Subject: Robot base for our rental fleet

Hello,

We rent test equipment to universities, survey firms and robot developers. We want to add a four-wheel skid-steer robot base, 300 a year. Customers bolt their own sensors and computer on top and drive it round labs, car parks and gravel. Units come back scuffed, dusty and with damaged tyres, and most go out again next morning.

It must carry 30 kg on top. The class is 36 V with 1,400 W of drive power. We need 2.5 m/s on the level, 12 degree ramps without resting, turns on the spot under full load, and two hours of mixed driving on a charge. People will drive it off 50 mm steps, and will lift the base by whatever is bolted to it. It will meet showers, but nobody hoses it.

Empty, it may weigh 30 kg. Keep it within 600 mm long, 550 wide and 320 high, with 80 mm clear under the body.

Our sensor frames need two rows of twelve M5 threads, 25 mm apart, with the rows 160 mm apart. The payload takes 12 V at 10 A and 5 V at 3 A, and its computer connects by USB-C. Our chargers end in a three-pin GX16 plug.

The emergency stop should follow ISO 13850 and be in reach of a hand or a foot. From full speed with full load, the base must stop within 1.5 m. The payload's supply stays on, and releasing the button must not restart the drives.

Our counter staff must be able to change any wheel or drive in ten minutes with hand tools, and replace a tyre without opening a motor or gearbox. With the payload off, they need to reach the battery and electronics without tools. Whatever opens must stay where it is put, and survive a careless 40 N push at its edge.

Regards,
Fleet manager

The designer's answer:

**1. What the wheels must do**

I take 23.5 kg for the base from the mass budget. With payload that is 53.5 kg, or 525 N, so 131 N a wheel. The tyre radius is 125 mm.

- 12 degree ramp: 525 × sin 12° + 3 % rolling drag = 125 N, or 3.9 N m a wheel.
- Turn on the spot, grip 0.8: 0.8 × 525 × 143 / (4 × 196) = 77 N, or 9.6 N m a wheel.
- Off a step: half the weight on one wheel, times three = 790 N.

Turning, not climbing, sets the peak torque.

**2. The drive goes into the wheel**

Geared motors inside the body would fit within 550 mm. But they fill the space across both axles, kerb shocks reach their teeth, and a failed drive stays inside the robot. A hub motor makes wheel and drive one unit that can be swapped.

Each wheel has a 350 W outer-rotor motor, rated 6 N m and 15 N m peak. At 1.1 N m an ampere and 0.9 ohm, 225 rpm needs 23.6 × 1.1 + 5.5 × 0.9 = 31 V, which 36 V gives. That is 2.9 m/s. Copper loss is 27 W at 6 N m and 69 W at 9.6 N m, so turning under full load is limited to minutes. A thermistor in each winding lets the controller cut back.

**3. No suspension**

Arms with 30 mm of travel would lift the deck by as much, to about 314 mm over the hinges, and add pivots that wear in gravel. The 250 x 76 air tyres do the springing. The price is that a wheel can go light on uneven ground.

**4. A wheel that comes off with two screws**

The standing axle is 42CrMo4, 15 mm in the shank with an 8.5 mm bore for the motor cable. It slides into a 46 mm long saddle. A steel plate, pressed up by two M6 screws, bears in a notch of the shank. At 7 N m a screw gives 7 / (0.2 × 0.006) = 5.8 kN. Two of them on a flat 8.4 mm wide hold 11.7 kN × 4.2 mm = 49 N m without play, against 15 N m.

Off a step, the shank bends at the saddle's mouth: 790 N × 74 mm / 297 mm³ = 197 MPa. The steel yields above 650.

Two sealed 6203 bearings carry the hub. The rim is split, and its outer half unscrews without opening the motor.

**5. Metal carries, plastic covers**

The frame is a folded 3 mm aluminium tub, 260 x 356 mm. Channels over the saddles tie the wheels together. Arched bulkheads stand on the channels and brace a ledge on which the deck lies all round. The payload therefore never loads the shells, and a cracked shell leaves the frame whole.

The tub's underside is 100 mm up. The deck is at 274 mm, 24 above the tyres, so a payload may overhang them.

**6. The deck is also the hatch**

A battery drawer in the tail would leave the electronics needing a second hatch. One lid opens over a 208 x 312 mm hatch and reaches both. The payload has to come off first.

The lid is 6 mm 6061, which gives M5 about seven turns; 3 mm would give under four. As a strip 200 wide over 208, 300 N bends it to 13 MPa.

A slam latch shuts it. Two friction hinges of 2.5 N m hold it at any angle. It needs about 3.25 N m by estimate, and friction hinges can fall a fifth short. Two of 1.8 N m would then give 2.9 N m, and the lid would drop on hands; these still give 5 × 0.8 = 4 N m. The price is a lid that opens more stiffly.

**7. Stopping the open lid**

A 40 N push acts 345 mm from the hinge; with the lid's weight that is 15 N m. A stop on the hinge leaves would work some 10 mm from the pin and see 1.5 kN. Two links that slide in slotted rails under the lid stop it at 115 degrees instead. They pull 56.5 mm from the axis: 15 / 0.0565 / 2 = 133 N each.

**8. Stopping the robot**

The stop button stands 39 mm proud of the tail, 215 mm above the floor. The controllers brake first, then timers open the contactor and short the motors. Four wheels at 6 N m give 192 N, or 3.6 m/s², so 2.95 m/s on the level ends in 1.2 m. When the battery takes no charge, a chopper burns 45² / 3.9 = 520 W. Payload supplies are separate, and only the start button restarts the drives.

Down a 12 degree ramp, 192 − 109 N leaves 1.6 m/s², and from full speed the base would run on for over 2 m. It cannot see a ramp ahead, so the controllers hold it to 1.5 m/s until the user lifts that limit, for level ground only.

**9. Supply and cables**

The battery holds 36 V × 15 Ah = 540 Wh, which allows 270 W on average over two hours. A 40 A fuse follows it.

Each motor cable, 6 mm across, runs inside its axle and rises through a 32 mm hole in the channel to its own controller. No lead hangs outside. The payload's own leads leave through a 46 mm port in the lid, whose plain cover has to be drilled for them. Its 5 V comes from a socket on the power board that no other plug fits. As the 5 V output has its own 7.5 A fuse, a 3 A connector could overheat; this one carries 8 A, and its plug has screw terminals for the customer's lead. The controllers sit on the tub's walls, which cool them through soft pads. Gutters under both rows of deck threads lead water past the boards.

**Making 300 a year**

- Shells: moulded ASA, parted where they meet, with 1 degree of draft on the lower sides. Formed sheet would need its bosses and nut pockets added.
- Tub, ledge, bulkheads, tray and small brackets: laser-cut, most of them folded. Changes need no tool.
- Hub, motor cover, rim half and stator carrier, 1,200 each: gravity die cast A356, with bearing and joint faces turned afterwards.
- Saddles: milled and reamed. Axles: turned, with ground bearing seats.
- Bought: motor parts, bearings, seals, tyres, hinges, latch, battery, switchgear and connectors.

**Assembly and service**

1. Build and close each motor in a guide, since the magnets pull hard. Fit tyre and rim half.
2. Screw saddles and channels into the tub. Push in the wheels, plugs first, and lock them from beneath.
3. Fit switchgear, boards, harness and battery through the open top.
4. Lower the bottom shell over the tub. Add bulkheads, ledge and stay blocks.
5. Lay on the lid, fit the upper shell and the hinges, then join the links to their blocks.
6. To change a wheel: take off the payload, switch off, open the lid, pull two plugs, prop up the base, undo two screws from beneath, slide it out.

**Check against the brief**

The program below still lacks the parking brakes asked for here; without them it must not be released.

- Payload 30 kg: met in the lid's stress, 13 MPa or 39 off a step, where 6061-T6 yields at about 240; the whole frame to be tested.
- 36 V, 1,400 W: met only as electrical input, 4 × 350 W, and for short spells. At 6 N m and 225 rpm a motor gives 141 W without resting. Must the wheels give 1,400 W that way? It would take larger motors, so I ask the buyer.
- 2.5 m/s: met, 2.9 with the speed limit lifted.
- 12 degree ramp: met, 3.9 of 6 N m, or 4.4 at 60 kg.
- Turning on the spot under full load: met for minutes at a time, not continuously. At 60 kg it takes 10.7 of 15 N m, and 86 W warms the 1.1 kg stator by some 11 K a minute.
- Two hours' driving: not shown. A payload at its full 135 W leaves, after the converters' losses, under 135 W for the drives; their average draw has to be worked out, then tested.
- 50 mm steps: the axle holds by calculation; wheel and tyre to be tested.
- Lifting by the payload frame: latch and hinges to be tested.
- Size: met without the parking brakes, 537 x 472 x 284 mm over stop button, valve caps and hinges; they may widen it by 78 mm.
- Clearance 80 mm: met, 97 under the screw heads.
- Mass 30 kg: open until the parking brakes are chosen. The pieces add up to about 27, not the budget's 23.5, which leaves 3 for all four brakes. At that limit, 60 kg with payload, the loads above rise by some 12 % and the stop on the level to 1.4 m; to be weighed.
- Deck threads, USB-C and GX16: met, with 2 x 12 M5 at 25 and 160 mm, one USB-C socket and three pins. The chargers' pin order and current I ask the buyer.
- 12 V at 10 A: met only at the converter's full 120 W; its heat in the closed body is to be tested.
- 5 V at 3 A: met, from the power board's 8 A socket.
- Stop within 1.5 m: to be tested on the level, where 60 kg takes 2.95² × 60 / (2 × 192) = 1.4 m. That leaves under 0.05 s to react; if relay and controllers need more, they must brake harder or the top speed must fall. Down a 12 degree ramp, at the limit of 1.5 m/s and 60 kg, (192 − 122) / 60 = 1.2 m/s² stops it in 1 m, but once the drives are off it creeps on: missed there until the brakes described below are in. Supply kept and no restart on release: met. ISO 13850: not met yet. It wants a hand's button 0.6 to 1.7 m up, so a second one must stand on the payload, wired to the power board's loop plug; the circuit's PL c is to be worked out. Reach under a wide payload: to be tested.
- Wheel change in ten minutes: to be timed. Tyre change without opening the motor: met, but the rim screws' holes reach into it, so the screws go back with threadlocker as a seal.
- Access without tools: met with the payload off.
- Lid stays put: by estimate, with at least 4 N m against 3.25; to be tested. 40 N push: to be tested.
- Showers: to be tested. The lid has a dust strip, not a watertight seal.

One thing I do not accept: unpowered and fully loaded, the base creeps down a 10 degree slope at about 0.2 m/s, so it must be chocked. The wheels need spring-applied brakes of 8 N m each, since on uneven ground two wheels may carry it all: 60 × 9.81 × sin 12° × 0.125 / 2 = 7.6 N m. Their room, leads and weight have to be worked out.

The stop button is the rearmost point by under 1 mm, so backing into a wall can press it. That stays open: it must sit further forward or get a guard.

Trade-offs I accept:
- The deck's threads are plain aluminium and will wear with many payload changes.

design.py (build123d, millimetres) builds the pieces and their assembly, and ends with product, the parts list, where each made piece names the folder of its shop programs. Its other words: bodies: what moves as one, the first standing still; joins: how the copies of a body hold; joints: a tree, each at 0 in the pose drawn; stops: copies that meet at the end of a range; loops: pins that close a linkage; followers: pushed along until they touch; rolls: how it runs on the floor; springs: their two ends; cables: drawn only; order: each copy with the way it comes from, and how far; show: about six seconds of the product at work; along: threaded on before the wire is fixed; carries: the load of its use; yearly: how many are made in a year; spec: the ratings, loads, sizes and flows of such a product; drives: what moves each axis; tools: tool points with their payload. Part 1 of 4:

FILE: design.py
"""Four-wheel skid-steer research base on direct-drive hub motors. x runs across, the latch end is the front (-y), z is up."""

import functools
import math

from build123d import *
from build123d.topology import SkipClean


# Stance
TYRE_R = 125
AXLE_Z = TYRE_R
TRACK = 392
WHEELBASE = 286
LID_TOP = 274

# Shells, each drawn from the crease where they meet
CREASE_Z = 235
UPPER_H = 38
LOWER_H = 101
WALL, INSIDE_R = 3.5, 1.5
DRAFT = 1
CREASE = (150, 230, 14)  # half width, half length, and the width that each corner loses
DECK = (145.5, 198, 16)  # the same at the top
CORNER_SLOPE = 2  # a corner loses twice as much length as width
RECESS_H, RECESS_BACK_Y, RECESS_R, RECESS_DRAFT = 60, 208.5, 5, 2
RECESS_MOUTH, RECESS_BACK = 104, 93  # half widths
DRAIN_X, DRAIN_W, DRAIN_H, DRAIN_Z = 84, 1.5, 25, 170
SHELL_SCREW_INSET = 8
CORNER_SCREW = (138, 208)
SHELL_BORE_D, SHELL_BOSS_D, SHELL_SPIGOT_D, SHELL_SPIGOT_H, SHELL_SEAT = 9, 14, 8.2, 2.5, 3.5
NUT_PLATE_W, NUT_PLATE_T, NUT_PLATE_OUT, NUT_PLATE_IN = 12, 2.5, 6.5, 5
NUT_TONGUE_L, NUT_TONGUE_W, NUT_BARB = 6.2, 8.4, 0.5  # its barbs spread two ribs and snap behind them
NUT_SLOT_W, NUT_SLOT_H, NUT_SLOT_DROP = 12.5, 2.8, 4
RIB_T, RIB_DEPTH, RIB_DRAFT = 1.4, 14, 0.6
NUT_RIB_T, NUT_RIB_BESIDE, NUT_RIB_IN = 1.6, 5.2, 9  # the slot runs on into a rib on each side of the screw, and ends there
SIDE_RIB_YS, END_RIB_XS = (-130, -65, 65, 130), (-95, -48, 48, 95)
FOOT_X, FOOT_Y, FOOT_BOSS_D, FOOT_BOSS_H = 108, 194, 11.5, 12  # the screws that hold the shell on the tub
FOOT_HOLE_D, SHELL_PLAY, SHELL_OPENING_R = 5.5, 0.8, 1  # their holes in the tub, and the shell's opening round the tub, leave room for uneven shrinkage
INSERT_HOLE, INSERT_L = 5.6, 8  # for M4 heat-set inserts, 6.3 over the knurl
PANEL_Z, CHARGE_X, START_X = 166, -50, 50  # charge socket, power button and start button in the rear recess
BUTTON_TAB = 4.75  # pitch of the buttons' solder tabs
STOP_X, STOP_Z, STOP_HOLE = 50, 215, 22.3  # the stop button stands free on the tail, in a 22 mm hole to IEC 60947-5-1
STOP_D, STOP_COLLAR, STOP_HEAD_D, STOP_RISE, STOP_TRAVEL = 22, (29.5, 11), 40, 39, 5
STOP_THREAD_L, STOP_NUT_H, STOP_DEEP, STOP_BLOCK = 13, 6, 47, (38, 10)
DOCK_X, DOCK_Z = 40, 168  # two bright screws close the holes for a charging dock's contacts in the nose

# Lid
LID_W, LID_L, LID_T, LID_R, LID_GAP = 238, 348, 6, 50, 2
RAIL_SPAN, RAIL_PITCH, RAIL_HOLES, RAIL_M = 160, 25, 12, 5
PORT_Y, PORT_COVER_D, PORT_COVER_T, PORT_SCREW_R = 123, 62, 1.5, 27.5
PORT_D, PORT_SEAT_D, PORT_SEAT_DEPTH, PORT_GASKET_T = 46, 62.5, 2, 1
PORT_GASKET_SET = 0.8  # its thickness when squeezed
LID_GASKET_W, LID_GASKET_L, LID_GASKET_BAND, LID_GASKET_R, LID_GASKET_T = 234, 344, 5, 48, 3  # a dust strip; the body is not watertight
LID_REBATE_W, LID_REBATE_DEPTH = 7.5, 2  # the strip is squeezed by a third into this rebate, inside which the lid lies on the ledge all round
GUTTER_L, GUTTER_W, GUTTER_H, GUTTER_T = 284, 12, 8, 1.5  # under each row of holes; it leads rain and swarf past the boards
LIP_T = 2.5

# Friction hinges: their 5 N m, or 4 if they fall a fifth short, hold the bare lid anywhere. The payload comes off before the lid is opened
HINGE_X, HINGE_Y, HINGE_W, HINGE_LEAF, HINGE_T = 45, 171, 38, 20, 2.5
HINGE_AXIS_H, KNUCKLE_R, KNUCKLE_W, HINGE_PIN_D = 5.2, 5, 26, 4
HINGE_SCREW_X, HINGE_SCREW_Y, HINGE_SEAM = 9, 14, 0.5
HINGE_BLOCK_PLAY = 0.5  # the hinges stand on metal blocks, in notches of the shell
LID_SWING = 115  # where the stays stop it

# Flush ring latch, drawn from the lid's top face
LATCH_Y, LATCH_D, LATCH_FLAT_D, LATCH_PROUD = -112, 61, 49, 2
LATCH_HOLE_D, LATCH_CUP_H, LATCH_FLOOR, LATCH_SCREW_X = 50, 20, -11.7, 17.5
RING_T, RING_PIVOT_Y, RING_PIVOT_Z, RING_PIN_D = 5, -7, -0.7, 2.5
RING_UNDER = RING_PIVOT_Z - RING_T / 2
ROD_Y, ROD_D, COLLAR_T, LATCH_TRAVEL = -14, 6.4, 1.5, 7
TOWER_W, TOWER_FRONT, TOWER_BACK, TOWER_BOTTOM = 22, -22, 9, -42
BOLT_W, BOLT_H, BOLT_TOP, BOLT_NOSE, BOLT_TAIL = 17, 12, -27, -35, -4
ROD_SPRING_SEAT, BOLT_SPRING_SEAT = -24, -11
KEEPER_Y, KEEPER_W, KEEPER_T, KEEPER_TAB, KEEPER_DROP = -143, 40, 3, 26, 37
KEEPER_SCREW_X, KEEPER_SCREW_Y = 12, -163
KEEPER_WINDOW, KEEPER_WINDOW_R = (BOLT_W + 0.6, 14), 0.4  # its sides hold the lid's front end against side loads
KEEPER_PLAY = 0.5  # over the bolt while the lid lies on the ledge; the foam strip takes it up

# Chassis
SHEET_T, BEND_R = 3, 3
TUB_Z, TUB_X, TUB_Y = 100, 130, 178  # underside, and outer faces of the walls
LEDGE_TOP = LID_TOP - LID_T
TUB_H = LEDGE_TOP - SHEET_T - TUB_Z
TUB_END_H = CREASE_Z - LOWER_H - TUB_Z
TUB_FLANGE_X, TUB_FLANGE_Y, TUB_RELIEF, TUB_CORNER_GAP = 104, 200, 1.5, 0.4
TUB_WINDOW, TUB_WINDOW_Z = (44, 72, 10), 200
FLOOR_TOP = TUB_Z + SHEET_T
LEDGE_W, LEDGE_L, LEDGE_R, HATCH_L, HATCH_R = 264, 392, 12, 312, 36
LEDGE_SCREW_X, LEDGE_SCREW_YS = 110.5, (-168, -75, 75, 168)
ACCESS_D, AXLE_HOLE_D = 8, 18
SADDLE_X, SADDLE_L, SADDLE_W, SADDLE_R, SADDLE_CHAMFER = 99, 46, 42, 2, 0.5
SADDLE_UNDER, SADDLE_OVER = AXLE_Z - FLOOR_TOP, 15  # from the axle's centre
SADDLE_SCREW_X, SADDLE_SCREW_Y, SADDLE_THREAD_L = 16, 14, 13
TONGUE_W, TONGUE_H, TONGUE_PLAY = 19, 2.5, 0.2  # the saddle's tongue lies in a window of the floor, which locates and squares it
TORQUE_PLATE_L, TORQUE_PLATE_W, TORQUE_PLATE_T, TORQUE_SCREW_Y = 37, 14, 10, 12.5
POCKET_PLAY, CLAMP_GAP = 0.5, 1  # round the torque plate, and above it
MEMBER_L, MEMBER_W, MEMBER_H, MEMBER_T = 246, 50, 25, 3
MEMBER_TOP = AXLE_Z + SADDLE_OVER + MEMBER_T
LEAD_HOLE_X, LEAD_HOLE_D, MEMBER_SCREW_X = 56, 32, 30  # a finger fetches the motor's plugs through this hole
BULKHEAD_X, BULKHEAD_Y, BULKHEAD_FOOT_Y, BULKHEAD_FLANGE_Y, BULKHEAD_SCREW_X = 102, 171.5, 148, 194, 85
BULKHEAD_H = LEDGE_TOP - SHEET_T - MEMBER_TOP
ARCH_X, ARCH_H, ARCH_R = 72, 87, 20
TIE_X, TIE_Y, TIE_HOLE, TIE_W, TIE_T, TIE_HEAD = 42, 19, 5, 3.6, 1.2, (6.2, 4.6, 6.4)

# Lid stays, one on each side: a link turns on a block under the tub's flange, and its slider runs in a rail under the lid up to the slot's rear end
STAY_X, STAY_Y, STAY_Z = 92, LEDGE_SCREW_YS[2], 254.5  # the pivot, on the block's face
STAY_L, STAY_W, STAY_T, STAY_SLIDER_HOLE = 190, 12, 2.5, 4.1
STAY_PIN_D, STAY_PIN_L, STAY_HEAD_D, STAY_HEAD_H, STAY_THREAD_L = 5.5, 3, 8.5, 2.4, 6  # pivot and slider are shoulder screws DIN 923 M4
STAY_PLAY, STAY_OVERRUN = 0.3, 7  # round the shoulders, and ahead of the slider when the lid is shut
STAY_BLOCK_W, STAY_BLOCK_L, STAY_BLOCK_H, STAY_BLOCK_SCREW_Y = 25, 30, 12, 10
STAY_PILOT_D, STAY_PILOT_CHAMFER, STAY_BLOCK_TAP, STAY_BLOCK_DRILL = 6.8, 0.3, 8, 11  # the pilot hole goes over a clinch nut of the ledge
STAY_RAIL_W, STAY_RAIL_H, STAY_RAIL_T, STAY_RAIL_EDGE, STAY_RAIL_PITCH = 15.5, 21, 1.5, 4.5, 15
STAY_TAB_L, STAY_TAB_H, STAY_RELIEF, STAY_POCKET = 6, 2, 2, (7, 2, 2.5)  # a tab at each end of the rail stands in a pocket of the lid
LID_BLIND_TAP, LID_BLIND_DRILL = 4.3, 5.1  # the rails' screws leave the lid's top whole

# Tyre 250 x 76 on a 6 inch rim. In a wheel, z runs outward along the axle from the tyre's middle
TYRE_W, CROWN_R, TREAD_HALF, TREAD_DEPTH, PITCHES = 76, 52, 36.4, 4, 16
CARCASS_T, BEAD_T = 4.5, 5.5
SIPE_W, SIPE_DEPTH, PATCH_DEPTH = 1, 2, 0.9
KNURL_PITCH, KNURL_STUD = 2.8, 1.9
MIDDLE_BLOCK = [(8, 0), (9.5, 11.6), (-10, 7.3), (-10.4, 0), (-10, -7.3), (9.5, -11.6)]  # along, across
LARGE_SHOULDER = [(11, 15.8), (12.5, 42), (-4.8, 42), (-5.2, 13.3)]
SLANT_BLOCK = [(4.2, 1.7), (9.3, 19.3), (-6.2, 16.8), (-10.6, 1.7)]
SMALL_SHOULDER = [(8.2, 22.7), (12, 42), (-2.2, 42), (-5.5, 20.7)]
MIDDLE_SIPE, SLANT_SIPE, SHOULDER_SIPE = ((7.5, 4.5), (-3, 3)), ((6.5, 14.5), (-4, 9)), ((8.5, 31.5), (-2, 26))
PATCH_EDGE = ((-6, 22), (5, 24.8), (13, 30.5))
SEAM_R = 0.7  # the mould's seam round the crown
FIRST_ROW = 5.1  # degrees from a segment's edge to its wide row
TREAD_ANGLES = (61, 61, 65, 65)

# Rim and hub
BEAD_R, BEAD_Z, FLANGE_R, FLANGE_Z, STEP_R, RIM_FACE = 76, 27, 88, 33.5, 81, 31
BARREL_R, HUB_FACE, HUB_WALL_Z, HUB_WALL, HUB_RING_R, HUB_BOSS_R, HUB_BOSS_TOP = 70, 23, 19, 3.5, 58, 25, 34
RIM_WEB_R, RIM_WEB_T, RIM_SKIRT_Z, RIM_SCREW_R = 57, 4, 13, 63
HUB_SCREWS, COVER_SCREW_R, COVER_SCREW_ANGLE, COVER_THREAD_L = 6, 71, 30, 9.5
COVER_R, COVER_T, COVER_DISH_R, COVER_DISH_Z, COVER_BOSS_R, COVER_BOSS_Z = 76, 4, 49, -39, 20.5, -42.5
COVER_NOTCH_D = 8
SPIGOT_R, SPIGOT_H, CAST_RIB_T, CAST_DRAFT = 66.25, 3, 3, 2
PILOT_PLAY = 0.04  # on the radius of the spigots
VALVE_Z, VALVE_LEAN, VALVE_L, VALVE_D = 16, 40, 32, 7.7  # Schrader 8V1; it leans out toward the hub, so that a 20 mm pump chuck gets 9 of it
VALVE_CAP_D, VALVE_CAP_L, VALVE_SLOT = 9.4, 9, 10

# Motor: 27 slots, 30 magnets, 1.1 N m an ampere, 0.9 ohm between two phases
MOTOR_Z, STACK, SLOTS, MAGNETS, AIR_GAP = -3, 26, 27, 30, 0.5
STATOR_BORE_R, YOKE_R, TIP_R, STATOR_R, TOOTH_W, SLOT_MOUTH = 37, 41.5, 57.5, 59.5, 5, 2.2
END_TURN, COIL_W, MAGNET_T, MAGNET_W, ROTOR_R, ROTOR_L = 5.5, 9.4, 2.5, 11, 66, 28
CARRIER_HUB_R, CARRIER_RIM_R, CARRIER_LIP_R, CARRIER_WEB_T = 16.5, 33.5, 39, 4
CARRIER_WINDOW_R, CARRIER_WINDOW_D, CARRIER_WINDOWS, CARRIER_PRESS = 25, 10, 6, 0.09  # shrunk on; it still grips at -20 C
LEAD_R, LEAD_Z, LEAD_D, LEAD_SAG = 27, -7, 6, 1  # where the cable leaves the stator, and how far it bends past the axle's middle
SLOT_PITCH, FIRST_SLOT = 360 / SLOTS, 90
HALL_ANGLES = [FIRST_SLOT + 3 * SLOT_PITCH * k for k in (-1, 0, 1)]  # three slots apart: 0, 240 and 120 electrical degrees
HALL_R, HALL_SIZE, HALL_SUNK = 58.4, (1.6, 4), 5  # each lies in a notch of a slot's mouth, under the magnets

# Axle, with two sealed bearings 6203 of clearance C3 and a seal 17 x 30 x 7
BEARING_BORE, BEARING_D, BEARING_W, BEARING_RACE_D = 17, 40, 12, 24.4
HOUSING_R, JOURNAL_R = (BEARING_D - 0.02) / 2, (BEARING_BORE - 0.012) / 2  # the turning outer rings are pressed in, N7; the standing inner rings slide on, g6
INNER_BEARING_Z, OUTER_BEARING_Z, SEAL_D, SEAL_W, SEAL_Z = -33, 17, 30, 7, -40.5
END_PLAY = 0.2  # so that the cover's screws cannot load the bearings
OUTER_SHOULDER_Z = OUTER_BEARING_Z - END_PLAY
AXLE_END, AXLE_D, AXLE_PLAY, AXLE_BORE, AXLE_COLLAR_D, AXLE_SEAT_D = 30, 15, 0.04, 8.5, 23, 20
AXLE_FLAT_Y, AXLE_FLAT_L, AXLE_FLAT_Z = 6.2, TORQUE_PLATE_W + 0.5, SADDLE_X - TRACK / 2  # the notch in which the torque plate bears
AXLE_START = AXLE_FLAT_Z - SADDLE_L / 2
AXLE_CONE_Z, AXLE_CONE_L = AXLE_START + SADDLE_L - SADDLE_CHAMFER, 3  # 18 degrees: it leads the seal's lip on, and stops in the saddle's mouth
CARRIER_Z0, CARRIER_Z1, CLIP_T, CLIP_GROOVE_D, CLIP_GROOVE_W = -2, 14, 1.2, 19, 1.3  # circlip DIN 471
KEY_W, KEY_L, KEY_Z, KEYWAY_DEPTH, HUB_KEYWAY_DEPTH = 6, 14, 6, 3.5, 2.8  # key DIN 6885 A
CABLE_SLOT_W, CABLE_SLOT_L, CABLE_SLOT_Z = 7, 16, -11.5
CABLE_BEND = 3.1  # radius, in diameters

# Battery and its tray
BATTERY_W, BATTERY_L, BATTERY_H, BATTERY_R = 100, 195, 72, 4
PACK_PORTS = {"main": ("Pack", -10, 82, 0), "charge": ("Charger", -34, 82, 0)}  # sockets on top of the pack, under the hatch
TRAY_T, TRAY_X, TRAY_Y, TRAY_H, TRAY_SIDE_L = 2, 54, 114, 34, 170
TRAY_STOP_Y, TRAY_STOP_W, TRAY_STOP_H, TRAY_SLIT, TRAY_TAB_X = 98, 28, 18, 3, 46
TRAY_STUD_X, TRAY_STUD_Y = 32, 107
STRAP_Y, STRAP_W, STRAP_T, STRAP_SLOT, STRAP_SLOT_Z = 50, 25, 1.5, (28, 4), 22

# Boards and switchgear
BOARD_T, BOARD_R, BOARD_HOLE_D, STANDOFF_L = 1.6, 3, 3.2, 8
CONTROLLER_SIZE, CONTROLLER_Y, CONTROLLER_Z = (96, 80), 54, 208
CONTROLLER_HOLES = [(s * x, y) for s in (-1, 1) for x, y in ((44, -36), (31, 0), (44, 36))]  # one at each end of the pad
PAD_SIZE, PAD_R, PAD_T = (52, 14), 2, 5.5  # squeezed 0.5 with about 20 N, which bows the board 0.1
POWER_SIZE, POWER_AT = (164, 60), (87, -30)
POWER_HOLES = [(x, y) for x in (-78, 0, 78) for y in (-26, 26)]
CONTACTOR_AT, CONTACTOR_HOLE, CONTACTOR_H = (82, 84), 17, 45
CONVERTER_AT, CONVERTER_HOLE, EAR_T = (-88, -32), 57, 3
RESISTOR_AT, RESISTOR_BOX, RESISTOR_FOOT, RESISTOR_HOLE = (58, 138), (66, 27, 24), 48, (17.5, 18.5)  # on the side wall, 50 from the battery
LANE_X, LANE_Y = 61, -108  # the harness runs beside and ahead of the battery
CONNECTORS = {  # length, width, height of the socket, height with the plug in. Leads share a kind only where they may be swapped
    "XT90": (20.9, 10.3, 14, 28), "XT60": (15.8, 8.2, 12, 24), "XT30": (10.3, 5.3, 9, 16), "Phase": (11.5, 5.2, 9, 17), "Hall": (13.9, 4.5, 6, 9),
    "Bus": (12.4, 5.8, 7, 10), "Loop": (9.9, 5.8, 7, 10), "Signal": (7.4, 5.8, 7, 10), "Stop": (9.9, 4.5, 6, 9), "Start": (7.9, 4.5, 6, 9), "Coil": (5.9, 4.5, 6, 9),
    "Converter": (7.9, 8.5, 11, 16.5), "Resistor": (12.2, 8.6, 12, 22), "Payload": (9, 7.3, 9.2, 18), "Pack": (20, 10, 12, 26), "Charger": (11.8, 8.5, 11, 16.5)}
XH_POLES, PH_POLES = {"Bus": 4, "Loop": 3, "Signal": 2}, {"Hall": 6, "Stop": 4, "Start": 3, "Coil": 2}
POWER_PINS = {"XT90": (11, 6, 2), "XT60": (7.2, 4.5, 2), "XT30": (5, 2.7, 2), "Phase": (3.5, 1.8, 3), "Converter": (3.96, 1.7, 2)}  # pitch, hole, poles
CONTROLLER_PORTS = {"supply": ("XT30", -32, -34, 0), "phases": ("Phase", 0, -34, 0), "hall": ("Hall", 28, -34, 0), "bus": ("Bus", 32, 35, 0)}  # kind, x, y, angle
POWER_PORTS = {
    "battery": ("XT60", 70, 10, 90), "contactor": ("XT90", 69, -11, 90), "resistor": ("Resistor", 49.5, -17.5, 180),
    **{f"drive {k}": ("XT30", 17 + 13 * k, 14, -90) for k in range(4)}, "converter": ("Converter", 4, 14, -90),
    "button": ("Signal", -7, 15, 90), "start": ("Start", -10, 25, 0), "loop": ("Loop", -22, 25.5, 0), "stop": ("Stop", -56, -10, 0), "coil": ("Coil", -7, -9, 90), "payload": ("Payload", -38, 4, 0),
    **{f"bus {k}": ("Bus", -73, 16 - 8 * k, 0) for k in range(5)}}

# Fasteners. Those that touch the shells have a nylon patch; the rest get medium threadlocker, which also seals the rim screws' holes into the motor
CLEAR = {2: 2.4, 3: 3.4, 4: 4.5, 5: 5.5, 6: 6.6}  # clearance holes
COARSE = {2: 0.4, 3: 0.5, 4: 0.7, 5: 0.8, 6: 1}
CLINCH = {3: (4.2, 6.3, 1.5), 4: (5.4, 7.9, 2)}  # shank, body, height
SINK = 2.24  # ISO 10642 head over thread

ON = (Align.CENTER, Align.CENTER, Align.MIN)
UNDER = (Align.CENTER, Align.CENTER, Align.MAX)
SIDES = (-1, 1)


def tan(degrees):
    return math.tan(math.radians(degrees))


def four(x, y):
    """A place and its mirror images."""
    return [(sx * x, sy * y) for sx in SIDES for sy in SIDES]


def ring_of(radius, count, start=0):
    return [(radius * math.cos(a), radius * math.sin(a)) for a in (math.radians(start + 360 * k / count) for k in range(count))]


def slider_y(angle):
    """Where a stay's slider stands along the lid when that is so far open."""
    drop = LID_TOP + HINGE_AXIS_H - STAY_Z
    pivot = Vector(0, STAY_Y - HINGE_Y, -drop).rotate(Axis.X, angle)
    return HINGE_Y + pivot.Y - math.sqrt(STAY_L ** 2 - (pivot.Z + drop) ** 2)


# Places that several pieces share
SHELL_SCREWS = [  # x, y, and the angle at which the nut plate points out of the shell
    *[(0, s * (CREASE[1] - SHELL_SCREW_INSET), 90 * s) for s in SIDES],
    *[(s * x, y, 90 - 90 * s) for s in SIDES for x, y in ((CREASE[0] - SHELL_SCREW_INSET, 0), (CORNER_SCREW[0], -CORNER_SCREW[1]), CORNER_SCREW)]]
RAIL = [(s * RAIL_SPAN / 2, (k - (RAIL_HOLES - 1) / 2) * RAIL_PITCH) for s in SIDES for k in range(RAIL_HOLES)]
PORT_SCREWS = ring_of(PORT_SCREW_R, 4, 45)
HINGE_XS = [a * HINGE_X + b * HINGE_SCREW_X for a in SIDES for b in SIDES]
LID_HINGE_SCREWS = [(x, HINGE_Y - HINGE_SCREW_Y) for x in HINGE_XS]
BODY_HINGE_SCREWS = [(x, HINGE_Y + HINGE_SCREW_Y) for x in HINGE_XS]
LEDGE_SCREWS = [(s * LEDGE_SCREW_X, y) for s in SIDES for y in LEDGE_SCREW_YS]
BULKHEAD_SCREWS = [(sx * BULKHEAD_SCREW_X, sy * (HINGE_Y + HINGE_SCREW_Y)) for sy in SIDES for sx in SIDES]
KEEPER_SCREWS = [(s * KEEPER_SCREW_X, KEEPER_SCREW_Y) for s in SIDES]
STAY_LINK_X = STAY_X - (STAY_PIN_L + STAY_T) / 2  # the inner faces of link and rail
STAY_RAIL_X = STAY_LINK_X - (STAY_PIN_L + STAY_RAIL_T) / 2
STAY_SLOT_FRONT, STAY_SLOT_REAR = STAY_Y - STAY_L - STAY_OVERRUN, round(slider_y(LID_SWING))
STAY_RAIL_Y, STAY_SLOT_L = (STAY_SLOT_FRONT + STAY_SLOT_REAR) / 2, STAY_SLOT_REAR - STAY_SLOT_FRONT
STAY_FOOT_END = STAY_SLOT_L / 2 + STAY_RAIL_EDGE
STAY_TAB_Y = STAY_FOOT_END + STAY_RELIEF + STAY_TAB_L / 2
STAY_RAIL_HOLES = [(STAY_RAIL_W - STAY_RAIL_EDGE, s * (STAY_SLOT_L / 2 - k * STAY_RAIL_PITCH)) for s in SIDES for k in range(2)]
STAY_RAIL_SCREWS = [(s * (STAY_RAIL_X + x), STAY_RAIL_Y + y) for s in SIDES for x, y in STAY_RAIL_HOLES]
STAY_POCKETS = [(x, STAY_RAIL_Y + y) for x, y in four(STAY_RAIL_X + STAY_RAIL_T / 2, STAY_TAB_Y)]
STAY_BLOCK_HOLES = [(LEDGE_SCREW_X - STAY_X, s * STAY_BLOCK_SCREW_Y) for s in SIDES]
STAY_BLOCK_SCREWS = [(s * (STAY_X + x), STAY_Y + y) for s in SIDES for x, y in STAY_BLOCK_HOLES]
STAY_BLOCK_TOP = TUB_Z + TUB_H - SHEET_T - STAY_Z  # from the pivot
CORNERS = [(-1, -1), (1, -1), (-1, 1), (1, 1)]  # front right, front left, rear right, rear left, as the robot drives
SADDLE_PLACES = [(sx * SADDLE_X, sy * WHEELBASE / 2) for sx, sy in CORNERS]
SADDLE_HOLES = four(SADDLE_SCREW_X, SADDLE_SCREW_Y)
SADDLE_SCREWS = [(u + x, v + y) for u, v in SADDLE_PLACES for x, y in SADDLE_HOLES]
MEMBER_HOLES = [(s * SADDLE_X + x, y) for s in SIDES for x, y in SADDLE_HOLES]
BULKHEAD_FOOT_HOLE = (SADDLE_X - SADDLE_SCREW_X, WHEELBASE / 2 + SADDLE_SCREW_Y)
TORQUE_HOLES = [(0, s * TORQUE_SCREW_Y) for s in SIDES]
RESISTOR_STUDS = [(RESISTOR_AT[0] + u, RESISTOR_AT[1] + v) for u, v in four(*RESISTOR_HOLE)]  # y, z
CONTROLLER_STANDOFFS = [(s * CONTROLLER_Y + x, CONTROLLER_Z + y) for s in SIDES for x, y in CONTROLLER_HOLES]  # y, z
POWER_STANDOFFS = [(POWER_AT[0] - y, POWER_AT[1] + x) for x, y in POWER_HOLES]
FLOOR_STUDS = [*four(TRAY_STUD_X, TRAY_STUD_Y), *[(CONTACTOR_AT[0] + s * CONTACTOR_HOLE, CONTACTOR_AT[1] + s * CONTACTOR_HOLE) for s in SIDES],
               *[(CONVERTER_AT[0], CONVERTER_AT[1] + s * CONVERTER_HOLE) for s in SIDES]]
ACCESS_HOLES = [(x, y) for x, y in SADDLE_SCREWS + POWER_STANDOFFS if abs(x) > TUB_FLANGE_X]
COVER_SCREWS = ring_of(COVER_SCREW_R, HUB_SCREWS, COVER_SCREW_ANGLE)
COVER_NOTCHES = ring_of(COVER_R, HUB_SCREWS)
RIM_SCREWS = ring_of(RIM_SCREW_R, HUB_SCREWS, COVER_SCREW_ANGLE)
END_HOLES = {-1: [(s * DOCK_X, DOCK_Z, CLEAR[4]) for s in SIDES],  # x, z, diameter in nose and tail
             1: [(CHARGE_X, PANEL_Z, 16.2), (0, PANEL_Z, 19.2), (START_X, PANEL_Z, 19.2), (STOP_X, STOP_Z, STOP_HOLE)]}


def outline(points, plane=Plane.XY):
    """A sketch through points (u, v); a third number rounds that corner, or chamfers it if it is negative."""
    with BuildSketch(plane) as sketch:
        with BuildLine():
            Polyline(*[p[:2] for p in points], close=True)
        make_face()
        for u, v, size in (p for p in points if len(p) > 2 and p[2]):
            corner = sketch.vertices().sort_by_distance((u, v))[0]
            fillet(corner, size) if size > 0 else chamfer(corner, -size)
    return sketch.sketch


def section(points):
    """Half the section (r, z) of a round piece."""
    return outline(points, Plane.XZ)


def strip(points, t, plane):
    """The section of a sheet, t thick, along its middle line; a point's third number is the inside radius of the bend there."""
    way = [(Vector(b[:2]) - Vector(a[:2])).normalized() for a, b in zip(points, points[1:])]
    sides = {-1: [], 1: []}
    for p, before, after in zip(points, way[:1] + way, way + way[-1:]):
        mitre = Vector(-before.Y - after.Y, before.X + after.X) / (1 + before.dot(after)) * t / 2
        for s, side in sides.items():
            radius = p[2] + t * (s * before.cross(after).Z < 0) if len(p) > 2 else 0
            side.append((p[0] + s * mitre.X, p[1] + s * mitre.Y, radius))
    return outline(sides[1] + sides[-1][::-1], plane)


def both_sides(half):
    """Points on the +x side, and back along the other."""
    return [*half, *[(-p[0], *p[1:]) for p in half[::-1]]]


def turned(points):
    with BuildPart() as piece:
        revolve(section(points), Axis.Z)
    return piece.part


def sleeve(outer, inner, z0, z1):
    return turned([(inner / 2, z0), (outer / 2, z0), (outer / 2, z1), (inner / 2, z1)])


# ---------------------------------------------------------------- shells


def faceted(plan, height, inset=0.0):
    """The eight-sided body from the crease to another plan at that height; with inset, its sides lie so far further in."""
    def corners(half_w, half_l, cut, z):
        quarter = [(half_w, half_l - CORNER_SLOPE * cut), (half_w - cut, half_l)]
        half = [(x, -y) for x, y in quarter[::-1]] + quarter
        return [Vector(s * x, s * y, z) for s in (1, -1) for x, y in half]
    near, far = corners(*CREASE, 0), corners(*plan, height)
    with BuildPart() as body:
        Box(2 * CREASE[0] + 10, 2 * CREASE[1] + 10, abs(height), align=ON if height > 0 else UNDER)
        for a, b, c in zip(near, near[1:] + near[:1], far):
            outward = ((b - a).cross(c - a) * height).normalized()
            split(bisect_by=Plane(a - outward * inset, z_dir=outward), keep=Keep.BOTTOM)
    return body.part


def lower_body(inset=0.0):
    lean = LOWER_H * tan(DRAFT)
    return faceted((CREASE[0] - lean, CREASE[1] - lean, CREASE[2]), -LOWER_H, inset)


def recess(side, grow=0.0):
    """The hollow under the nose (-1) or the tail (1), open downward and outward; grow gives the inside of its wall."""
    flare = (RECESS_MOUTH - RECESS_BACK) / (CREASE[1] - RECESS_BACK_Y)
    back, beyond = RECESS_BACK_Y - grow, CREASE[1] + 12
    half = RECESS_BACK + grow * (math.hypot(1, flare) - flare)
    with BuildPart() as hollow:
        extrude(outline(both_sides([(half, -back), (half + flare * (beyond - back), -beyond)]), Plane.XY.offset(-LOWER_H)), RECESS_H + grow, dir=(0, 0, 1))
        draft(hollow.faces().filter_by(Axis.Z, reverse=True), Plane.XY.offset(-LOWER_H), RECESS_DRAFT)
        upright = hollow.edges().filter_by_position(Axis.Z, 1 - LOWER_H, RECESS_H - LOWER_H - 1).sort_by(Axis.Y)[-2:]
        ceiling = hollow.edges().group_by(Axis.Z)[-1].sort_by(Axis.Y)[1:]
        fillet(upright + ceiling, RECESS_R + grow)
    return Rot(0, 0, 90 + 90 * side) * hollow.part


def opening_sketch(grow, z):
    with BuildSketch(Plane.XY.offset(z)) as opening:
        RectangleRounded(LID_W + 2 * grow, LID_L + 2 * grow, LID_R + grow)
    return opening.sketch


@functools.cache
def upper_skin():
    """All that shows of the upper shell, as one solid."""
    return faceted(DECK, UPPER_H)


def hinge_block_sketch(grow=0.0, plane=Plane.XY):
    """Under a hinge's body leaf, from the hinge's axis."""
    return outline(both_sides([(HINGE_W / 2 + grow, LID_L / 2 + LID_GAP - HINGE_Y - 2 * grow), (HINGE_W / 2 + grow, HINGE_LEAF + grow, 3 + grow)]), plane)


def upper_windows():
    """The lid's opening, the notches for the hinge blocks, and the sunk screw holes."""
    lip_z = LEDGE_TOP - CREASE_Z
    with BuildPart() as windows:
        extrude(opening_sketch(LID_GAP - (UPPER_H - lip_z) * tan(DRAFT), lip_z), UPPER_H - lip_z + 3, taper=-DRAFT)
        for x, y, _ in SHELL_SCREWS:
            with Locations((x, y, SHELL_SEAT)):
                Cone(SHELL_BORE_D / 2, SHELL_BORE_D / 2 + UPPER_H * tan(RIB_DRAFT), UPPER_H, align=ON)
                Cone(CLEAR[4] / 2, CLEAR[4] / 2 + 0.15, SHELL_SEAT + SHELL_SPIGOT_H, align=UNDER)
        for s in SIDES:
            extrude(hinge_block_sketch(HINGE_BLOCK_PLAY, Plane((s * HINGE_X, HINGE_Y, lip_z))), UPPER_H - lip_z + 3, dir=(0, 0, 1), taper=-DRAFT)
    return windows.part


def upper_room():
    """The room under the upper shell, between its lip, bosses and ribs."""
    lip_z, ceiling = LEDGE_TOP - CREASE_Z, UPPER_H - WALL
    with BuildPart() as room:
        add(faceted(DECK, UPPER_H, WALL))
        split(bisect_by=Plane.XY.offset(ceiling), keep=Keep.BOTTOM)
        fillet(room.edges().filter_by_position(Axis.Z, 1, UPPER_H), INSIDE_R)
        extrude(opening_sketch(LID_GAP + LIP_T, lip_z), ceiling - lip_z, taper=-DRAFT, mode=Mode.SUBTRACT)
        with Locations(*[(x, y) for x, y, _ in SHELL_SCREWS]):
            Cone(SHELL_BOSS_D / 2, SHELL_BOSS_D / 2 + ceiling * tan(RIB_DRAFT), ceiling, align=ON, mode=Mode.SUBTRACT)
        with BuildSketch(Plane.XY.offset(2)):  # ribs
            with Locations(*[(s * CREASE[0], y) for s in SIDES for y in SIDE_RIB_YS]):
                Rectangle(2 * RIB_DEPTH, RIB_T)
            with Locations(*[(x, s * CREASE[1]) for s in SIDES for x in END_RIB_XS]):
                Rectangle(RIB_T, 2 * (CREASE[1] - DECK[1] - 4))
        extrude(amount=ceiling, taper=-RIB_DRAFT, mode=Mode.SUBTRACT)
    return room.part


def upper_spigots():
    """Under each screw: it enters between two ribs of the lower shell, and stays clear of the nut plate, so that the screw clamps the crease."""
    with BuildPart() as spigots:
        with Locations(*[(x, y) for x, y, _ in SHELL_SCREWS]):
            Cone(SHELL_SPIGOT_D / 2 - 0.2, SHELL_SPIGOT_D / 2, SHELL_SPIGOT_H, align=UNDER)
    return spigots.part


@functools.cache
def make_upper_shell():
    with BuildPart() as shell:
        add(upper_skin())
        add(upper_room(), mode=Mode.SUBTRACT)
        add(upper_spigots())
        add(upper_windows(), mode=Mode.SUBTRACT)
    return shell.part


@functools.cache
def lower_skin():
    """All that shows of the lower shell, as one solid."""
    with BuildPart() as skin:
        add(lower_body())
        add([recess(side) for side in SIDES], mode=Mode.SUBTRACT)
        with Locations(*[(x, y, -LOWER_H) for x, y in four(FOOT_X, FOOT_Y)]):
            Cylinder(INSERT_HOLE / 2, INSERT_L + 1.5, align=ON, mode=Mode.SUBTRACT)
    return skin.part


def lower_room():
    """The room in the lower shell and the opening for the tub, between bosses and ribs."""
    floor = WALL - LOWER_H
    with BuildPart() as room:
        add(lower_body(WALL))
        split(bisect_by=Plane.XY.offset(floor), keep=Keep.TOP)
        fillet(room.edges().filter_by_position(Axis.Z, -LOWER_H, -1), INSIDE_R)
        add([recess(side, WALL) for side in SIDES], mode=Mode.SUBTRACT)
        with Locations(*[(x, y, floor) for x, y in four(FOOT_X, FOOT_Y)]):
            Cone(FOOT_BOSS_D / 2 + 0.2, FOOT_BOSS_D / 2, FOOT_BOSS_H - WALL, align=ON, mode=Mode.SUBTRACT)
        with BuildSketch():  # two ribs are floor, roof and back stop of each nut plate's pocket
            for x, y, angle in SHELL_SCREWS:
                with Locations(Location((x, y), angle)):
                    with Locations(*[(-NUT_RIB_IN, s * NUT_RIB_BESIDE) for s in SIDES]):
                        Rectangle(NUT_RIB_IN + 2 * SHELL_SCREW_INSET, NUT_RIB_T, align=(Align.MIN, Align.CENTER))
        extrude(amount=floor, taper=-RIB_DRAFT, mode=Mode.SUBTRACT)
        with BuildSketch(Plane.XY.offset(-LOWER_H)):
            RectangleRounded(2 * (TUB_X + SHELL_PLAY), 2 * (TUB_Y + SHELL_PLAY), SHELL_OPENING_R)
        extrude(amount=WALL, taper=-DRAFT)
    return room.part


def lower_windows(angle, reach=20):
    """The slots and holes in the wall that faces this way, each as far as reach outside the crease."""
    with BuildPart() as windows:
        for x, y, _ in (s for s in SHELL_SCREWS if s[2] == angle):
            mouth = Plane(Location((x, y, -NUT_SLOT_DROP - NUT_SLOT_H / 2), angle) * Plane.YZ.location)
            with BuildSketch(mouth.offset(-NUT_PLATE_IN)):
                Rectangle(NUT_SLOT_W, NUT_SLOT_H)
            extrude(amount=NUT_PLATE_IN + reach + (CREASE[0] - abs(x) if x else SHELL_SCREW_INSET))
        if abs(angle) == 90:
            side = angle // 90
            with BuildSketch(Plane((0, side * (RECESS_BACK_Y - WALL - 1), -CREASE_Z), x_dir=(-side, 0, 0), z_dir=(0, side, 0))):
                with Locations(*[(s * DRAIN_X, DRAIN_Z) for s in SIDES]):
                    Rectangle(DRAIN_W, DRAIN_H)
            extrude(amount=CREASE[1] - RECESS_BACK_Y + WALL + 1 + reach)
            for x, z, d in END_HOLES[side]:
                inside = (RECESS_BACK_Y if z < CREASE_Z - LOWER_H + RECESS_H else CREASE[1]) - WALL - 1
                with Locations(Plane((x, side * inside, z - CREASE_Z), z_dir=(0, side, 0))):
                    Cylinder(d / 2, CREASE[1] + reach - inside, align=ON)
    return windows.part


SLIDE_ANGLES = (0, 90, 180, -90)


@functools.cache
def make_lower_shell():
    with BuildPart() as shell:
        add(lower_skin())
        add(lower_room(), mode=Mode.SUBTRACT)
        for angle in SLIDE_ANGLES:
            add(lower_windows(angle), mode=Mode.SUBTRACT)
    return shell.part


def make_nut_plate():
    tip, tongue = -NUT_PLATE_IN - NUT_TONGUE_L, NUT_TONGUE_W / 2
    half = [(NUT_PLATE_OUT, NUT_PLATE_W / 2, 1), (-NUT_PLATE_IN, NUT_PLATE_W / 2, -0.5), (-NUT_PLATE_IN, tongue), (tip + 2, tongue), (tip + 2, tongue + NUT_BARB), (tip, tongue - 0.5)]
    with BuildPart() as plate:
        extrude(outline([*half, *[(u, -v, *corner) for u, v, *corner in half[::-1]]]), NUT_PLATE_T, dir=(0, 0, 1))
        Hole(2)  # M4
    return plate.part


# ---------------------------------------------------------------- lid


def rebate_sketch():
    with BuildSketch(Plane.XY.offset(-LID_T)) as rebate:
        add(opening_sketch(0, 0))
        add(opening_sketch(-LID_REBATE_W, 0), mode=Mode.SUBTRACT)
    return rebate.sketch


def make_lid():
    with BuildPart() as lid:
        extrude(opening_sketch(0, 0), -LID_T)
        chamfer(lid.edges().group_by(Axis.Z)[-1], 0.4)
        extrude(rebate_sketch(), LID_REBATE_DEPTH, mode=Mode.SUBTRACT)
        with Locations(*RAIL):
            CounterSinkHole(RAIL_M / 2, RAIL_M / 2 + 0.35, counter_sink_angle=90)
        with Locations(*LID_HINGE_SCREWS):
            Hole(2)  # M4
        with Locations((0, LATCH_Y)):
            Hole(LATCH_HOLE_D / 2)
        with Locations((0, PORT_Y)):
            CounterBoreHole(PORT_D / 2, PORT_SEAT_D / 2, PORT_SEAT_DEPTH)
            with Locations(*PORT_SCREWS):
                Hole(1)  # M2
        with Locations(*[(x, y, -LID_T) for x, y in STAY_RAIL_SCREWS]):
            Cylinder(1.5, LID_BLIND_TAP, align=ON, mode=Mode.SUBTRACT)  # M3
            Cylinder((3 - COARSE[3]) / 2, LID_BLIND_DRILL, align=ON, mode=Mode.SUBTRACT)
        with BuildSketch(Plane.XY.offset(-LID_T)), Locations(*STAY_POCKETS):
            SlotOverall(*STAY_POCKET[:2], rotation=90)
        extrude(amount=STAY_POCKET[2], mode=Mode.SUBTRACT)
    return lid.part


def make_port_cover():
    with BuildPart() as cover:
        Cylinder(PORT_COVER_D / 2, PORT_COVER_T, align=UNDER)
        with Locations(*PORT_SCREWS):
            CounterSinkHole(CLEAR[2] / 2, SINK, counter_sink_angle=90)
    return cover.part


def make_port_gasket():
    with BuildPart() as gasket:
        with BuildSketch():
            Circle(PORT_COVER_D / 2)
            Circle(PORT_D / 2, mode=Mode.SUBTRACT)
            with Locations(*PORT_SCREWS):
                Circle(1.5, mode=Mode.SUBTRACT)
        extrude(amount=PORT_GASKET_T)
    return gasket.part


def make_lid_gasket():
    with BuildPart() as gasket:
        with BuildSketch():
            RectangleRounded(LID_GASKET_W, LID_GASKET_L, LID_GASKET_R)
            RectangleRounded(LID_GASKET_W - 2 * LID_GASKET_BAND, LID_GASKET_L - 2 * LID_GASKET_BAND, LID_GASKET_R - LID_GASKET_BAND, mode=Mode.SUBTRACT)
        extrude(amount=LID_GASKET_T)
    return gasket.part


def make_gutter():
    half = GUTTER_W / 2
    with BuildPart() as gutter:
        extrude(outline(both_sides([(half, 0), (half, GUTTER_H), (half - GUTTER_T, GUTTER_H), (half - GUTTER_T, GUTTER_T)]), Plane.YZ), GUTTER_L / 2, both=True)
    return gutter.part


def make_hinge_block():
    with BuildPart() as block:
        extrude(hinge_block_sketch(), LID_T, dir=(0, 0, -1))
        with Locations(*[(s * HINGE_SCREW_X, HINGE_SCREW_Y) for s in SIDES]):
            Hole(CLEAR[4] / 2)
    return block.part

def hinge_leaf(side, knuckles):
    """A leaf toward side * y, with knuckles (x, width) on the axis."""
    with BuildPart() as leaf:
        extrude(outline(both_sides([(HINGE_W / 2, side * (KNUCKLE_R + 0.5)), (HINGE_W / 2, side * HINGE_LEAF, 3)])), HINGE_T, dir=(0, 0, 1))
        for x, width in knuckles:
            with BuildSketch(Plane.YZ.offset(x)):
                with Locations((0, HINGE_AXIS_H)):
                    Circle(KNUCKLE_R)
                add(outline([(0, HINGE_AXIS_H), (side * 3, 1.5), (side * 6, 0.5), (side * 9.8, 0.5), (side * 9.8, HINGE_T), (side * 3.6, HINGE_AXIS_H + 3.3)]))
                with Locations((0, HINGE_AXIS_H)):
                    Circle(HINGE_PIN_D / 2, mode=Mode.SUBTRACT)
            extrude(amount=width / 2, both=True)
        with Locations(*[(s * HINGE_SCREW_X, side * HINGE_SCREW_Y, HINGE_T) for s in SIDES]):
            Hole(CLEAR[4] / 2)
        if len(knuckles) > 1:  # a seam runs between the two ears' halves of the leaf
            with Locations((0, 0, HINGE_T)):
                Box(HINGE_SEAM, 2 * HINGE_LEAF, 2 * HINGE_SEAM, mode=Mode.SUBTRACT)
    return leaf.part


def make_hinge_body_leaf():
    ear = (HINGE_W - KNUCKLE_W) / 2 - 0.2
    return hinge_leaf(1, [(s * (HINGE_W - ear) / 2, ear) for s in SIDES])


def make_hinge_lid_leaf():
    return hinge_leaf(-1, [(0, KNUCKLE_W)])


def make_hinge_pin():
    r, end = HINGE_PIN_D / 2 - 0.02, HINGE_W / 2
    return turned([(0, -end), (r, -end), (r, end), (3, end), (3, end + 0.8, 0.5), (0, end + 0.8)])


def stay_web_sketch():
    """The upright leg of a stay's rail, with its tabs and slot, from the rail's middle at the lid's underside."""
    root, near, far = -2 * STAY_RAIL_T - STAY_RELIEF, STAY_TAB_Y - STAY_TAB_L / 2, STAY_TAB_Y + STAY_TAB_L / 2
    with BuildSketch() as web:
        add(outline(both_sides([(far, -STAY_RAIL_H, 3), (far, STAY_TAB_H, -0.5), (near, STAY_TAB_H, -0.5), (near, root, 0.5), (STAY_FOOT_END, root, 0.5), (STAY_FOOT_END, -2 * STAY_RAIL_T)])))
        with Locations((0, STAY_Z - LEDGE_TOP)):
            SlotCenterToCenter(STAY_SLOT_L, STAY_PIN_D + STAY_PLAY, mode=Mode.SUBTRACT)
    return web.sketch


def make_stay_rail():
    mid = STAY_RAIL_T / 2
    with BuildPart() as rail:
        extrude(Plane.YZ * stay_web_sketch(), STAY_RAIL_T, dir=(1, 0, 0))
        extrude(strip([(STAY_RAIL_W, -mid), (mid, -mid, STAY_RAIL_T), (mid, -3 * STAY_RAIL_T)], STAY_RAIL_T, Plane.XZ), STAY_FOOT_END, both=True)
        fillet(rail.edges().filter_by(Axis.Z).group_by(Axis.X)[-1], 3)
        with Locations(*STAY_RAIL_HOLES):
            Hole(CLEAR[3] / 2)
    return rail.part


def make_stay_link():
    """From its pivot along x to its slider."""
    with BuildPart() as link:
        with BuildSketch(), Locations((STAY_L / 2, 0)):
            SlotCenterToCenter(STAY_L, STAY_W)
        extrude(amount=STAY_T)
        Hole((STAY_PIN_D + STAY_PLAY) / 2)
        with Locations((STAY_L, 0)):
            Hole(STAY_SLIDER_HOLE / 2)
    return link.part


def make_stay_block():
    with BuildPart() as block:
        with Locations((0, 0, STAY_BLOCK_TOP)):
            Box(STAY_BLOCK_W, STAY_BLOCK_L, STAY_BLOCK_H, align=(Align.MIN, Align.CENTER, Align.MAX))
            with Locations((LEDGE_SCREW_X - STAY_X, 0)):
                CounterSinkHole(STAY_PILOT_D / 2, STAY_PILOT_D / 2 + STAY_PILOT_CHAMFER, counter_sink_angle=90)
            with Locations(*STAY_BLOCK_HOLES):
                Hole(1.5)  # M3
        with Locations(Plane.YZ):
            Cylinder(2, STAY_BLOCK_TAP, align=ON, mode=Mode.SUBTRACT)  # M4
            Cylinder((4 - COARSE[4]) / 2, STAY_BLOCK_DRILL, align=ON, mode=Mode.SUBTRACT)
    return block.part


# ---------------------------------------------------------------- latch


def latch_outline(gap, neck, end, z):
    """The bow of the pull ring, grown by gap, on a neck of that half width which ends at y = end."""
    with BuildSketch(Plane.XY.offset(z)) as shape:
        with BuildSketch() as bow:
            Circle(21.8 + gap)
            with Locations((0, 66)):
                Circle(70 + gap, mode=Mode.INTERSECT)
            fillet(bow.vertices().filter_by_position(Axis.Y, -5, 1).filter_by(lambda v: abs(v.X) > 15), 7 + gap)
        Rectangle(2 * neck, -end, align=(Align.CENTER, Align.MAX))
        fillet(shape.vertices().filter_by(lambda v: abs(abs(v.X) - neck) < 0.01 and v.Y > end + 1), 6 - gap)
        if gap:
            fillet(shape.vertices().group_by(Axis.Y)[0], 4)
    return shape.sketch


def make_latch_housing():
    cup = LATCH_HOLE_D / 2 - 0.1
    with BuildPart() as housing:
        revolve(section([(0, -LATCH_CUP_H), (cup, -LATCH_CUP_H, -0.8), (cup, 0), (LATCH_D / 2, 0), (LATCH_D / 2, 0.5), (LATCH_FLAT_D / 2, LATCH_PROUD), (0, LATCH_PROUD)]), Axis.Z)
        with Locations((0, (TOWER_FRONT + TOWER_BACK) / 2, -LATCH_CUP_H)):
            Box(TOWER_W, TOWER_BACK - TOWER_FRONT, -TOWER_BOTTOM - LATCH_CUP_H, align=UNDER)
        extrude(latch_outline(1.7, 10.6, -21, LATCH_PROUD), RING_UNDER - LATCH_PROUD, mode=Mode.SUBTRACT)
        with BuildSketch(Plane.XY.offset(RING_UNDER)):  # finger well, and the room for the rod's collar
            with Locations((0, 7)):
                Ellipse(17, 11.5)
            with Locations((0, -10)):
                RectangleRounded(19, 20, 2)
        extrude(amount=LATCH_FLOOR - RING_UNDER, mode=Mode.SUBTRACT)
        with Locations((0, ROD_Y, LATCH_FLOOR)):
            CounterBoreHole(ROD_D / 2 + 0.1, 4.5, LATCH_FLOOR - ROD_SPRING_SEAT, depth=LATCH_FLOOR - TOWER_BOTTOM)
        with Locations((0, TOWER_BACK - 2, BOLT_TOP - BOLT_H / 2)):
            Box(BOLT_W + 0.4, 40, BOLT_H + 0.4, align=(Align.CENTER, Align.MAX, Align.CENTER), mode=Mode.SUBTRACT)
        with Locations(Location((0, RING_PIVOT_Y, RING_PIVOT_Z), (0, 90, 0))):
            Cylinder(RING_PIN_D / 2, 32, mode=Mode.SUBTRACT)
        with Locations(*[(s * LATCH_SCREW_X, 0, -LATCH_CUP_H) for s in SIDES]):
            Cylinder(2, 7, align=ON, mode=Mode.SUBTRACT)  # M4
    return housing.part


def make_latch_ring():
    top, tip = RING_PIVOT_Z + RING_T / 2, RING_PIVOT_Y - LATCH_TRAVEL - RING_T / 2
    with BuildPart() as ring:
        extrude(latch_outline(0, 7.6, tip, top), -RING_T)
        with BuildSketch(Plane.XY.offset(top)) as finger:
            Circle(17.5)
            with Locations((0, 22.5)):
                Circle(25, mode=Mode.INTERSECT)
            fillet(finger.vertices().filter_by_position(Axis.Y, 2, 8), 4)
        extrude(amount=-RING_T, mode=Mode.SUBTRACT)
        with BuildSketch(Plane.XY.offset(top)):
            with Locations((0, tip)):
                SlotOverall(2 * (RING_PIVOT_Y - 2.2 - tip), ROD_D + 2, rotation=90)
        extrude(amount=-RING_T, mode=Mode.SUBTRACT)
        extrude(outline([(tip, top), (tip + 1.5, RING_UNDER), (tip, RING_UNDER)], Plane.YZ), 10, both=True, mode=Mode.SUBTRACT)  # the cam
        with Locations(Location((0, RING_PIVOT_Y, RING_PIVOT_Z), (0, 90, 0))):
            Cylinder(RING_PIN_D / 2 + 0.04, 20, mode=Mode.SUBTRACT)
    return ring.part


def make_latch_pin():
    with BuildPart() as pin:
        Cylinder(RING_PIN_D / 2, 32)
    return pin.part


def ramp(y):
    """Height of the 45 degree face on which the rod draws the bolt back."""
    return BOLT_TOP + y - ROD_Y - ROD_D / 2


def make_latch_rod():
    r, top = ROD_D / 2, LATCH_PROUD - 0.5
    with BuildPart() as rod:
        with Locations((0, ROD_Y)):
            add(turned([(0, BOLT_TOP - ROD_D), (r, BOLT_TOP - ROD_D), (r, top, r - 0.2), (0, top)]))
        with Locations((0, ROD_Y + 1.5, RING_UNDER)):
            Box(16, 13, COLLAR_T, align=UNDER)
        split(bisect_by=Plane((0, ROD_Y, ramp(ROD_Y)), z_dir=(0, -1, 1)), keep=Keep.TOP)
    return rod.part


def make_latch_bolt():
    bottom, back, front = BOLT_TOP - BOLT_H, ROD_Y + ROD_D / 2, ROD_Y - ROD_D / 2 - LATCH_TRAVEL - 0.2
    with BuildPart() as bolt:
        extrude(outline([(BOLT_TAIL, BOLT_TOP), (BOLT_NOSE, BOLT_TOP), (BOLT_NOSE, BOLT_TOP - 1.5), (BOLT_NOSE + 7, bottom), (BOLT_TAIL, bottom)], Plane.YZ), BOLT_W / 2, both=True)
        extrude(outline([(back, BOLT_TOP), (front, BOLT_TOP), (front, bottom), (back - BOLT_H, bottom)], Plane.YZ), ROD_D / 2 + 0.2, both=True, mode=Mode.SUBTRACT)
        with Locations(Location((0, BOLT_SPRING_SEAT, BOLT_TOP - BOLT_H / 2), (-90, 0, 0))):
            Cylinder(3.2, 10, align=ON, mode=Mode.SUBTRACT)
    return bolt.part


def make_rod_spring():
    return sleeve(7.9, 6.7, 0, RING_UNDER - COLLAR_T - ROD_SPRING_SEAT)


def make_bolt_spring():
    return sleeve(6, 5, 0, TOWER_BACK - 2 - BOLT_SPRING_SEAT)


def make_latch_bracket():
    leg, back = LATCH_D / 2 - 2, -LATCH_CUP_H - 0.75
    with BuildPart() as bracket:
        extrude(strip(both_sides([(leg, -LID_T), (leg, back, 1.5)]), 1.5, Plane.XZ), 16, both=True)
        with Locations((0, TOWER_BACK + 0.5, back)):
            Box(TOWER_W + 1, 40, 4, align=(Align.CENTER, Align.MAX, Align.CENTER), mode=Mode.SUBTRACT)
        with Locations(*[(s * LATCH_SCREW_X, 0, back) for s in SIDES]):
            Cylinder(CLEAR[4] / 2, 4, mode=Mode.SUBTRACT)
    return bracket.part


KEEPER_WINDOW_DROP = LEDGE_TOP - SHEET_T - (LID_TOP + BOLT_TOP + KEEPER_PLAY) + KEEPER_WINDOW[1] / 2


def make_keeper():
    mid = KEEPER_T / 2
    with BuildPart() as keeper:
        extrude(strip([(-KEEPER_TAB, -mid), (-mid, -mid, KEEPER_T), (-mid, -KEEPER_DROP)], KEEPER_T, Plane.YZ), KEEPER_W / 2, both=True)
        fillet(keeper.edges().filter_by(Axis.Z).group_by(Axis.Y)[0] + keeper.edges().filter_by(Axis.Y).group_by(Axis.Z)[0], 3)
        with BuildSketch(Plane.XZ):
            with Locations((0, -KEEPER_WINDOW_DROP)):
                RectangleRounded(*KEEPER_WINDOW, KEEPER_WINDOW_R)
        extrude(amount=KEEPER_T, mode=Mode.SUBTRACT)
        with Locations(*[(x, y - KEEPER_Y) for x, y in KEEPER_SCREWS]):
            Hole(1.5)  # M3
    return keeper.part


# ---------------------------------------------------------------- chassis

TUB_FLOOR_HOLES = [*[(x, y, CLEAR[5]) for x, y in SADDLE_SCREWS], *[(x, y, CLINCH[3][0]) for x, y in POWER_STANDOFFS], *[(x, y, 4) for x, y in FLOOR_STUDS]]
TUB_WALL_HOLES = [*[(s * WHEELBASE / 2, AXLE_Z, AXLE_HOLE_D) for s in SIDES], *[(y, z, 4) for y, z in RESISTOR_STUDS], *[(y, z, CLINCH[3][0]) for y, z in CONTROLLER_STANDOFFS]]
TUB_TOP_HOLES = [*[(x, y, CLINCH[3][0]) for x, y in LEDGE_SCREWS], *[(x, y, ACCESS_D) for x, y in ACCESS_HOLES], *[(x, y, 4) for x, y in STAY_BLOCK_SCREWS]]
TUB_FOOT_HOLES = [(x, y, FOOT_HOLE_D) for x, y in four(FOOT_X, FOOT_Y)]


def holes_sketch(holes, plane):
    with BuildSketch(plane) as sketch:
        for u, v, d in holes:
            with Locations((u, v)):
                Circle(d / 2)
    return sketch.sketch


def saddle_windows():
    with BuildSketch() as windows:
        with Locations(*SADDLE_PLACES):
            RectangleRounded(TONGUE_W + 2 * TONGUE_PLAY, SADDLE_W + 2 * TONGUE_PLAY, 2 * TONGUE_PLAY)
    return windows.sketch


def make_chassis_tub():
    """The reliefs at its corners drain it."""
    mid, zone = SHEET_T / 2, SHEET_T + BEND_R
    relief_x, relief_y = TUB_X - zone - TUB_RELIEF, TUB_Y - zone - TUB_RELIEF
    with BuildPart() as tub:
        extrude(strip(both_sides([(TUB_FLANGE_X, TUB_H - mid), (TUB_X - mid, TUB_H - mid, BEND_R), (TUB_X - mid, mid, BEND_R)]), SHEET_T, Plane.XZ), TUB_Y, both=True)
        with Locations(*[(0, s * (relief_y + 10)) for s in SIDES]):
            Box(2 * TUB_X, 20, zone + TUB_RELIEF, align=ON, mode=Mode.SUBTRACT)
        extrude(strip(both_sides([(TUB_FLANGE_Y, TUB_END_H - mid), (TUB_Y - mid, TUB_END_H - mid, BEND_R), (TUB_Y - mid, mid, BEND_R)]), SHEET_T, Plane.YZ), relief_x, both=True)
        with Locations(*[(0, s * (TUB_Y - mid), TUB_END_H / 2) for s in SIDES]):  # the end walls close the corners
            Box(2 * (TUB_X - SHEET_T - TUB_CORNER_GAP), SHEET_T, TUB_END_H - 2 * (zone + TUB_RELIEF))
        extrude(holes_sketch(TUB_FLOOR_HOLES + TUB_FOOT_HOLES, Plane.XY), TUB_END_H, mode=Mode.SUBTRACT)
        extrude(saddle_windows(), SHEET_T, mode=Mode.SUBTRACT)
        extrude(holes_sketch(TUB_TOP_HOLES, Plane.XY.offset(TUB_H)), -SHEET_T, mode=Mode.SUBTRACT)
        extrude(holes_sketch([(y, z - TUB_Z, d) for y, z, d in TUB_WALL_HOLES], Plane.YZ), TUB_X, both=True, mode=Mode.SUBTRACT)
        with BuildSketch(Plane.YZ):
            with Locations(*[(s * WHEELBASE / 2, TUB_WINDOW_Z - TUB_Z) for s in SIDES]):
                RectangleRounded(*TUB_WINDOW)
        extrude(amount=TUB_X, both=True, mode=Mode.SUBTRACT)
    return tub.part


def make_lid_ledge():
    with BuildPart() as ledge:
        with BuildSketch():
            RectangleRounded(LEDGE_W, LEDGE_L, LEDGE_R)
            RectangleRounded(2 * TUB_FLANGE_X, HATCH_L, HATCH_R, mode=Mode.SUBTRACT)
        extrude(amount=-SHEET_T)
        with Locations(*LEDGE_SCREWS, *BULKHEAD_SCREWS, *KEEPER_SCREWS, *STAY_BLOCK_SCREWS):
            CounterSinkHole(CLEAR[3] / 2, 3 * SINK / 2, counter_sink_angle=90)
        with Locations(*BODY_HINGE_SCREWS):
            Hole(CLEAR[4] / 2)
    return ledge.part


BULKHEAD_FOOT_HOLES = [(s * BULKHEAD_FOOT_HOLE[0], BULKHEAD_FOOT_HOLE[1], CLEAR[5]) for s in SIDES]
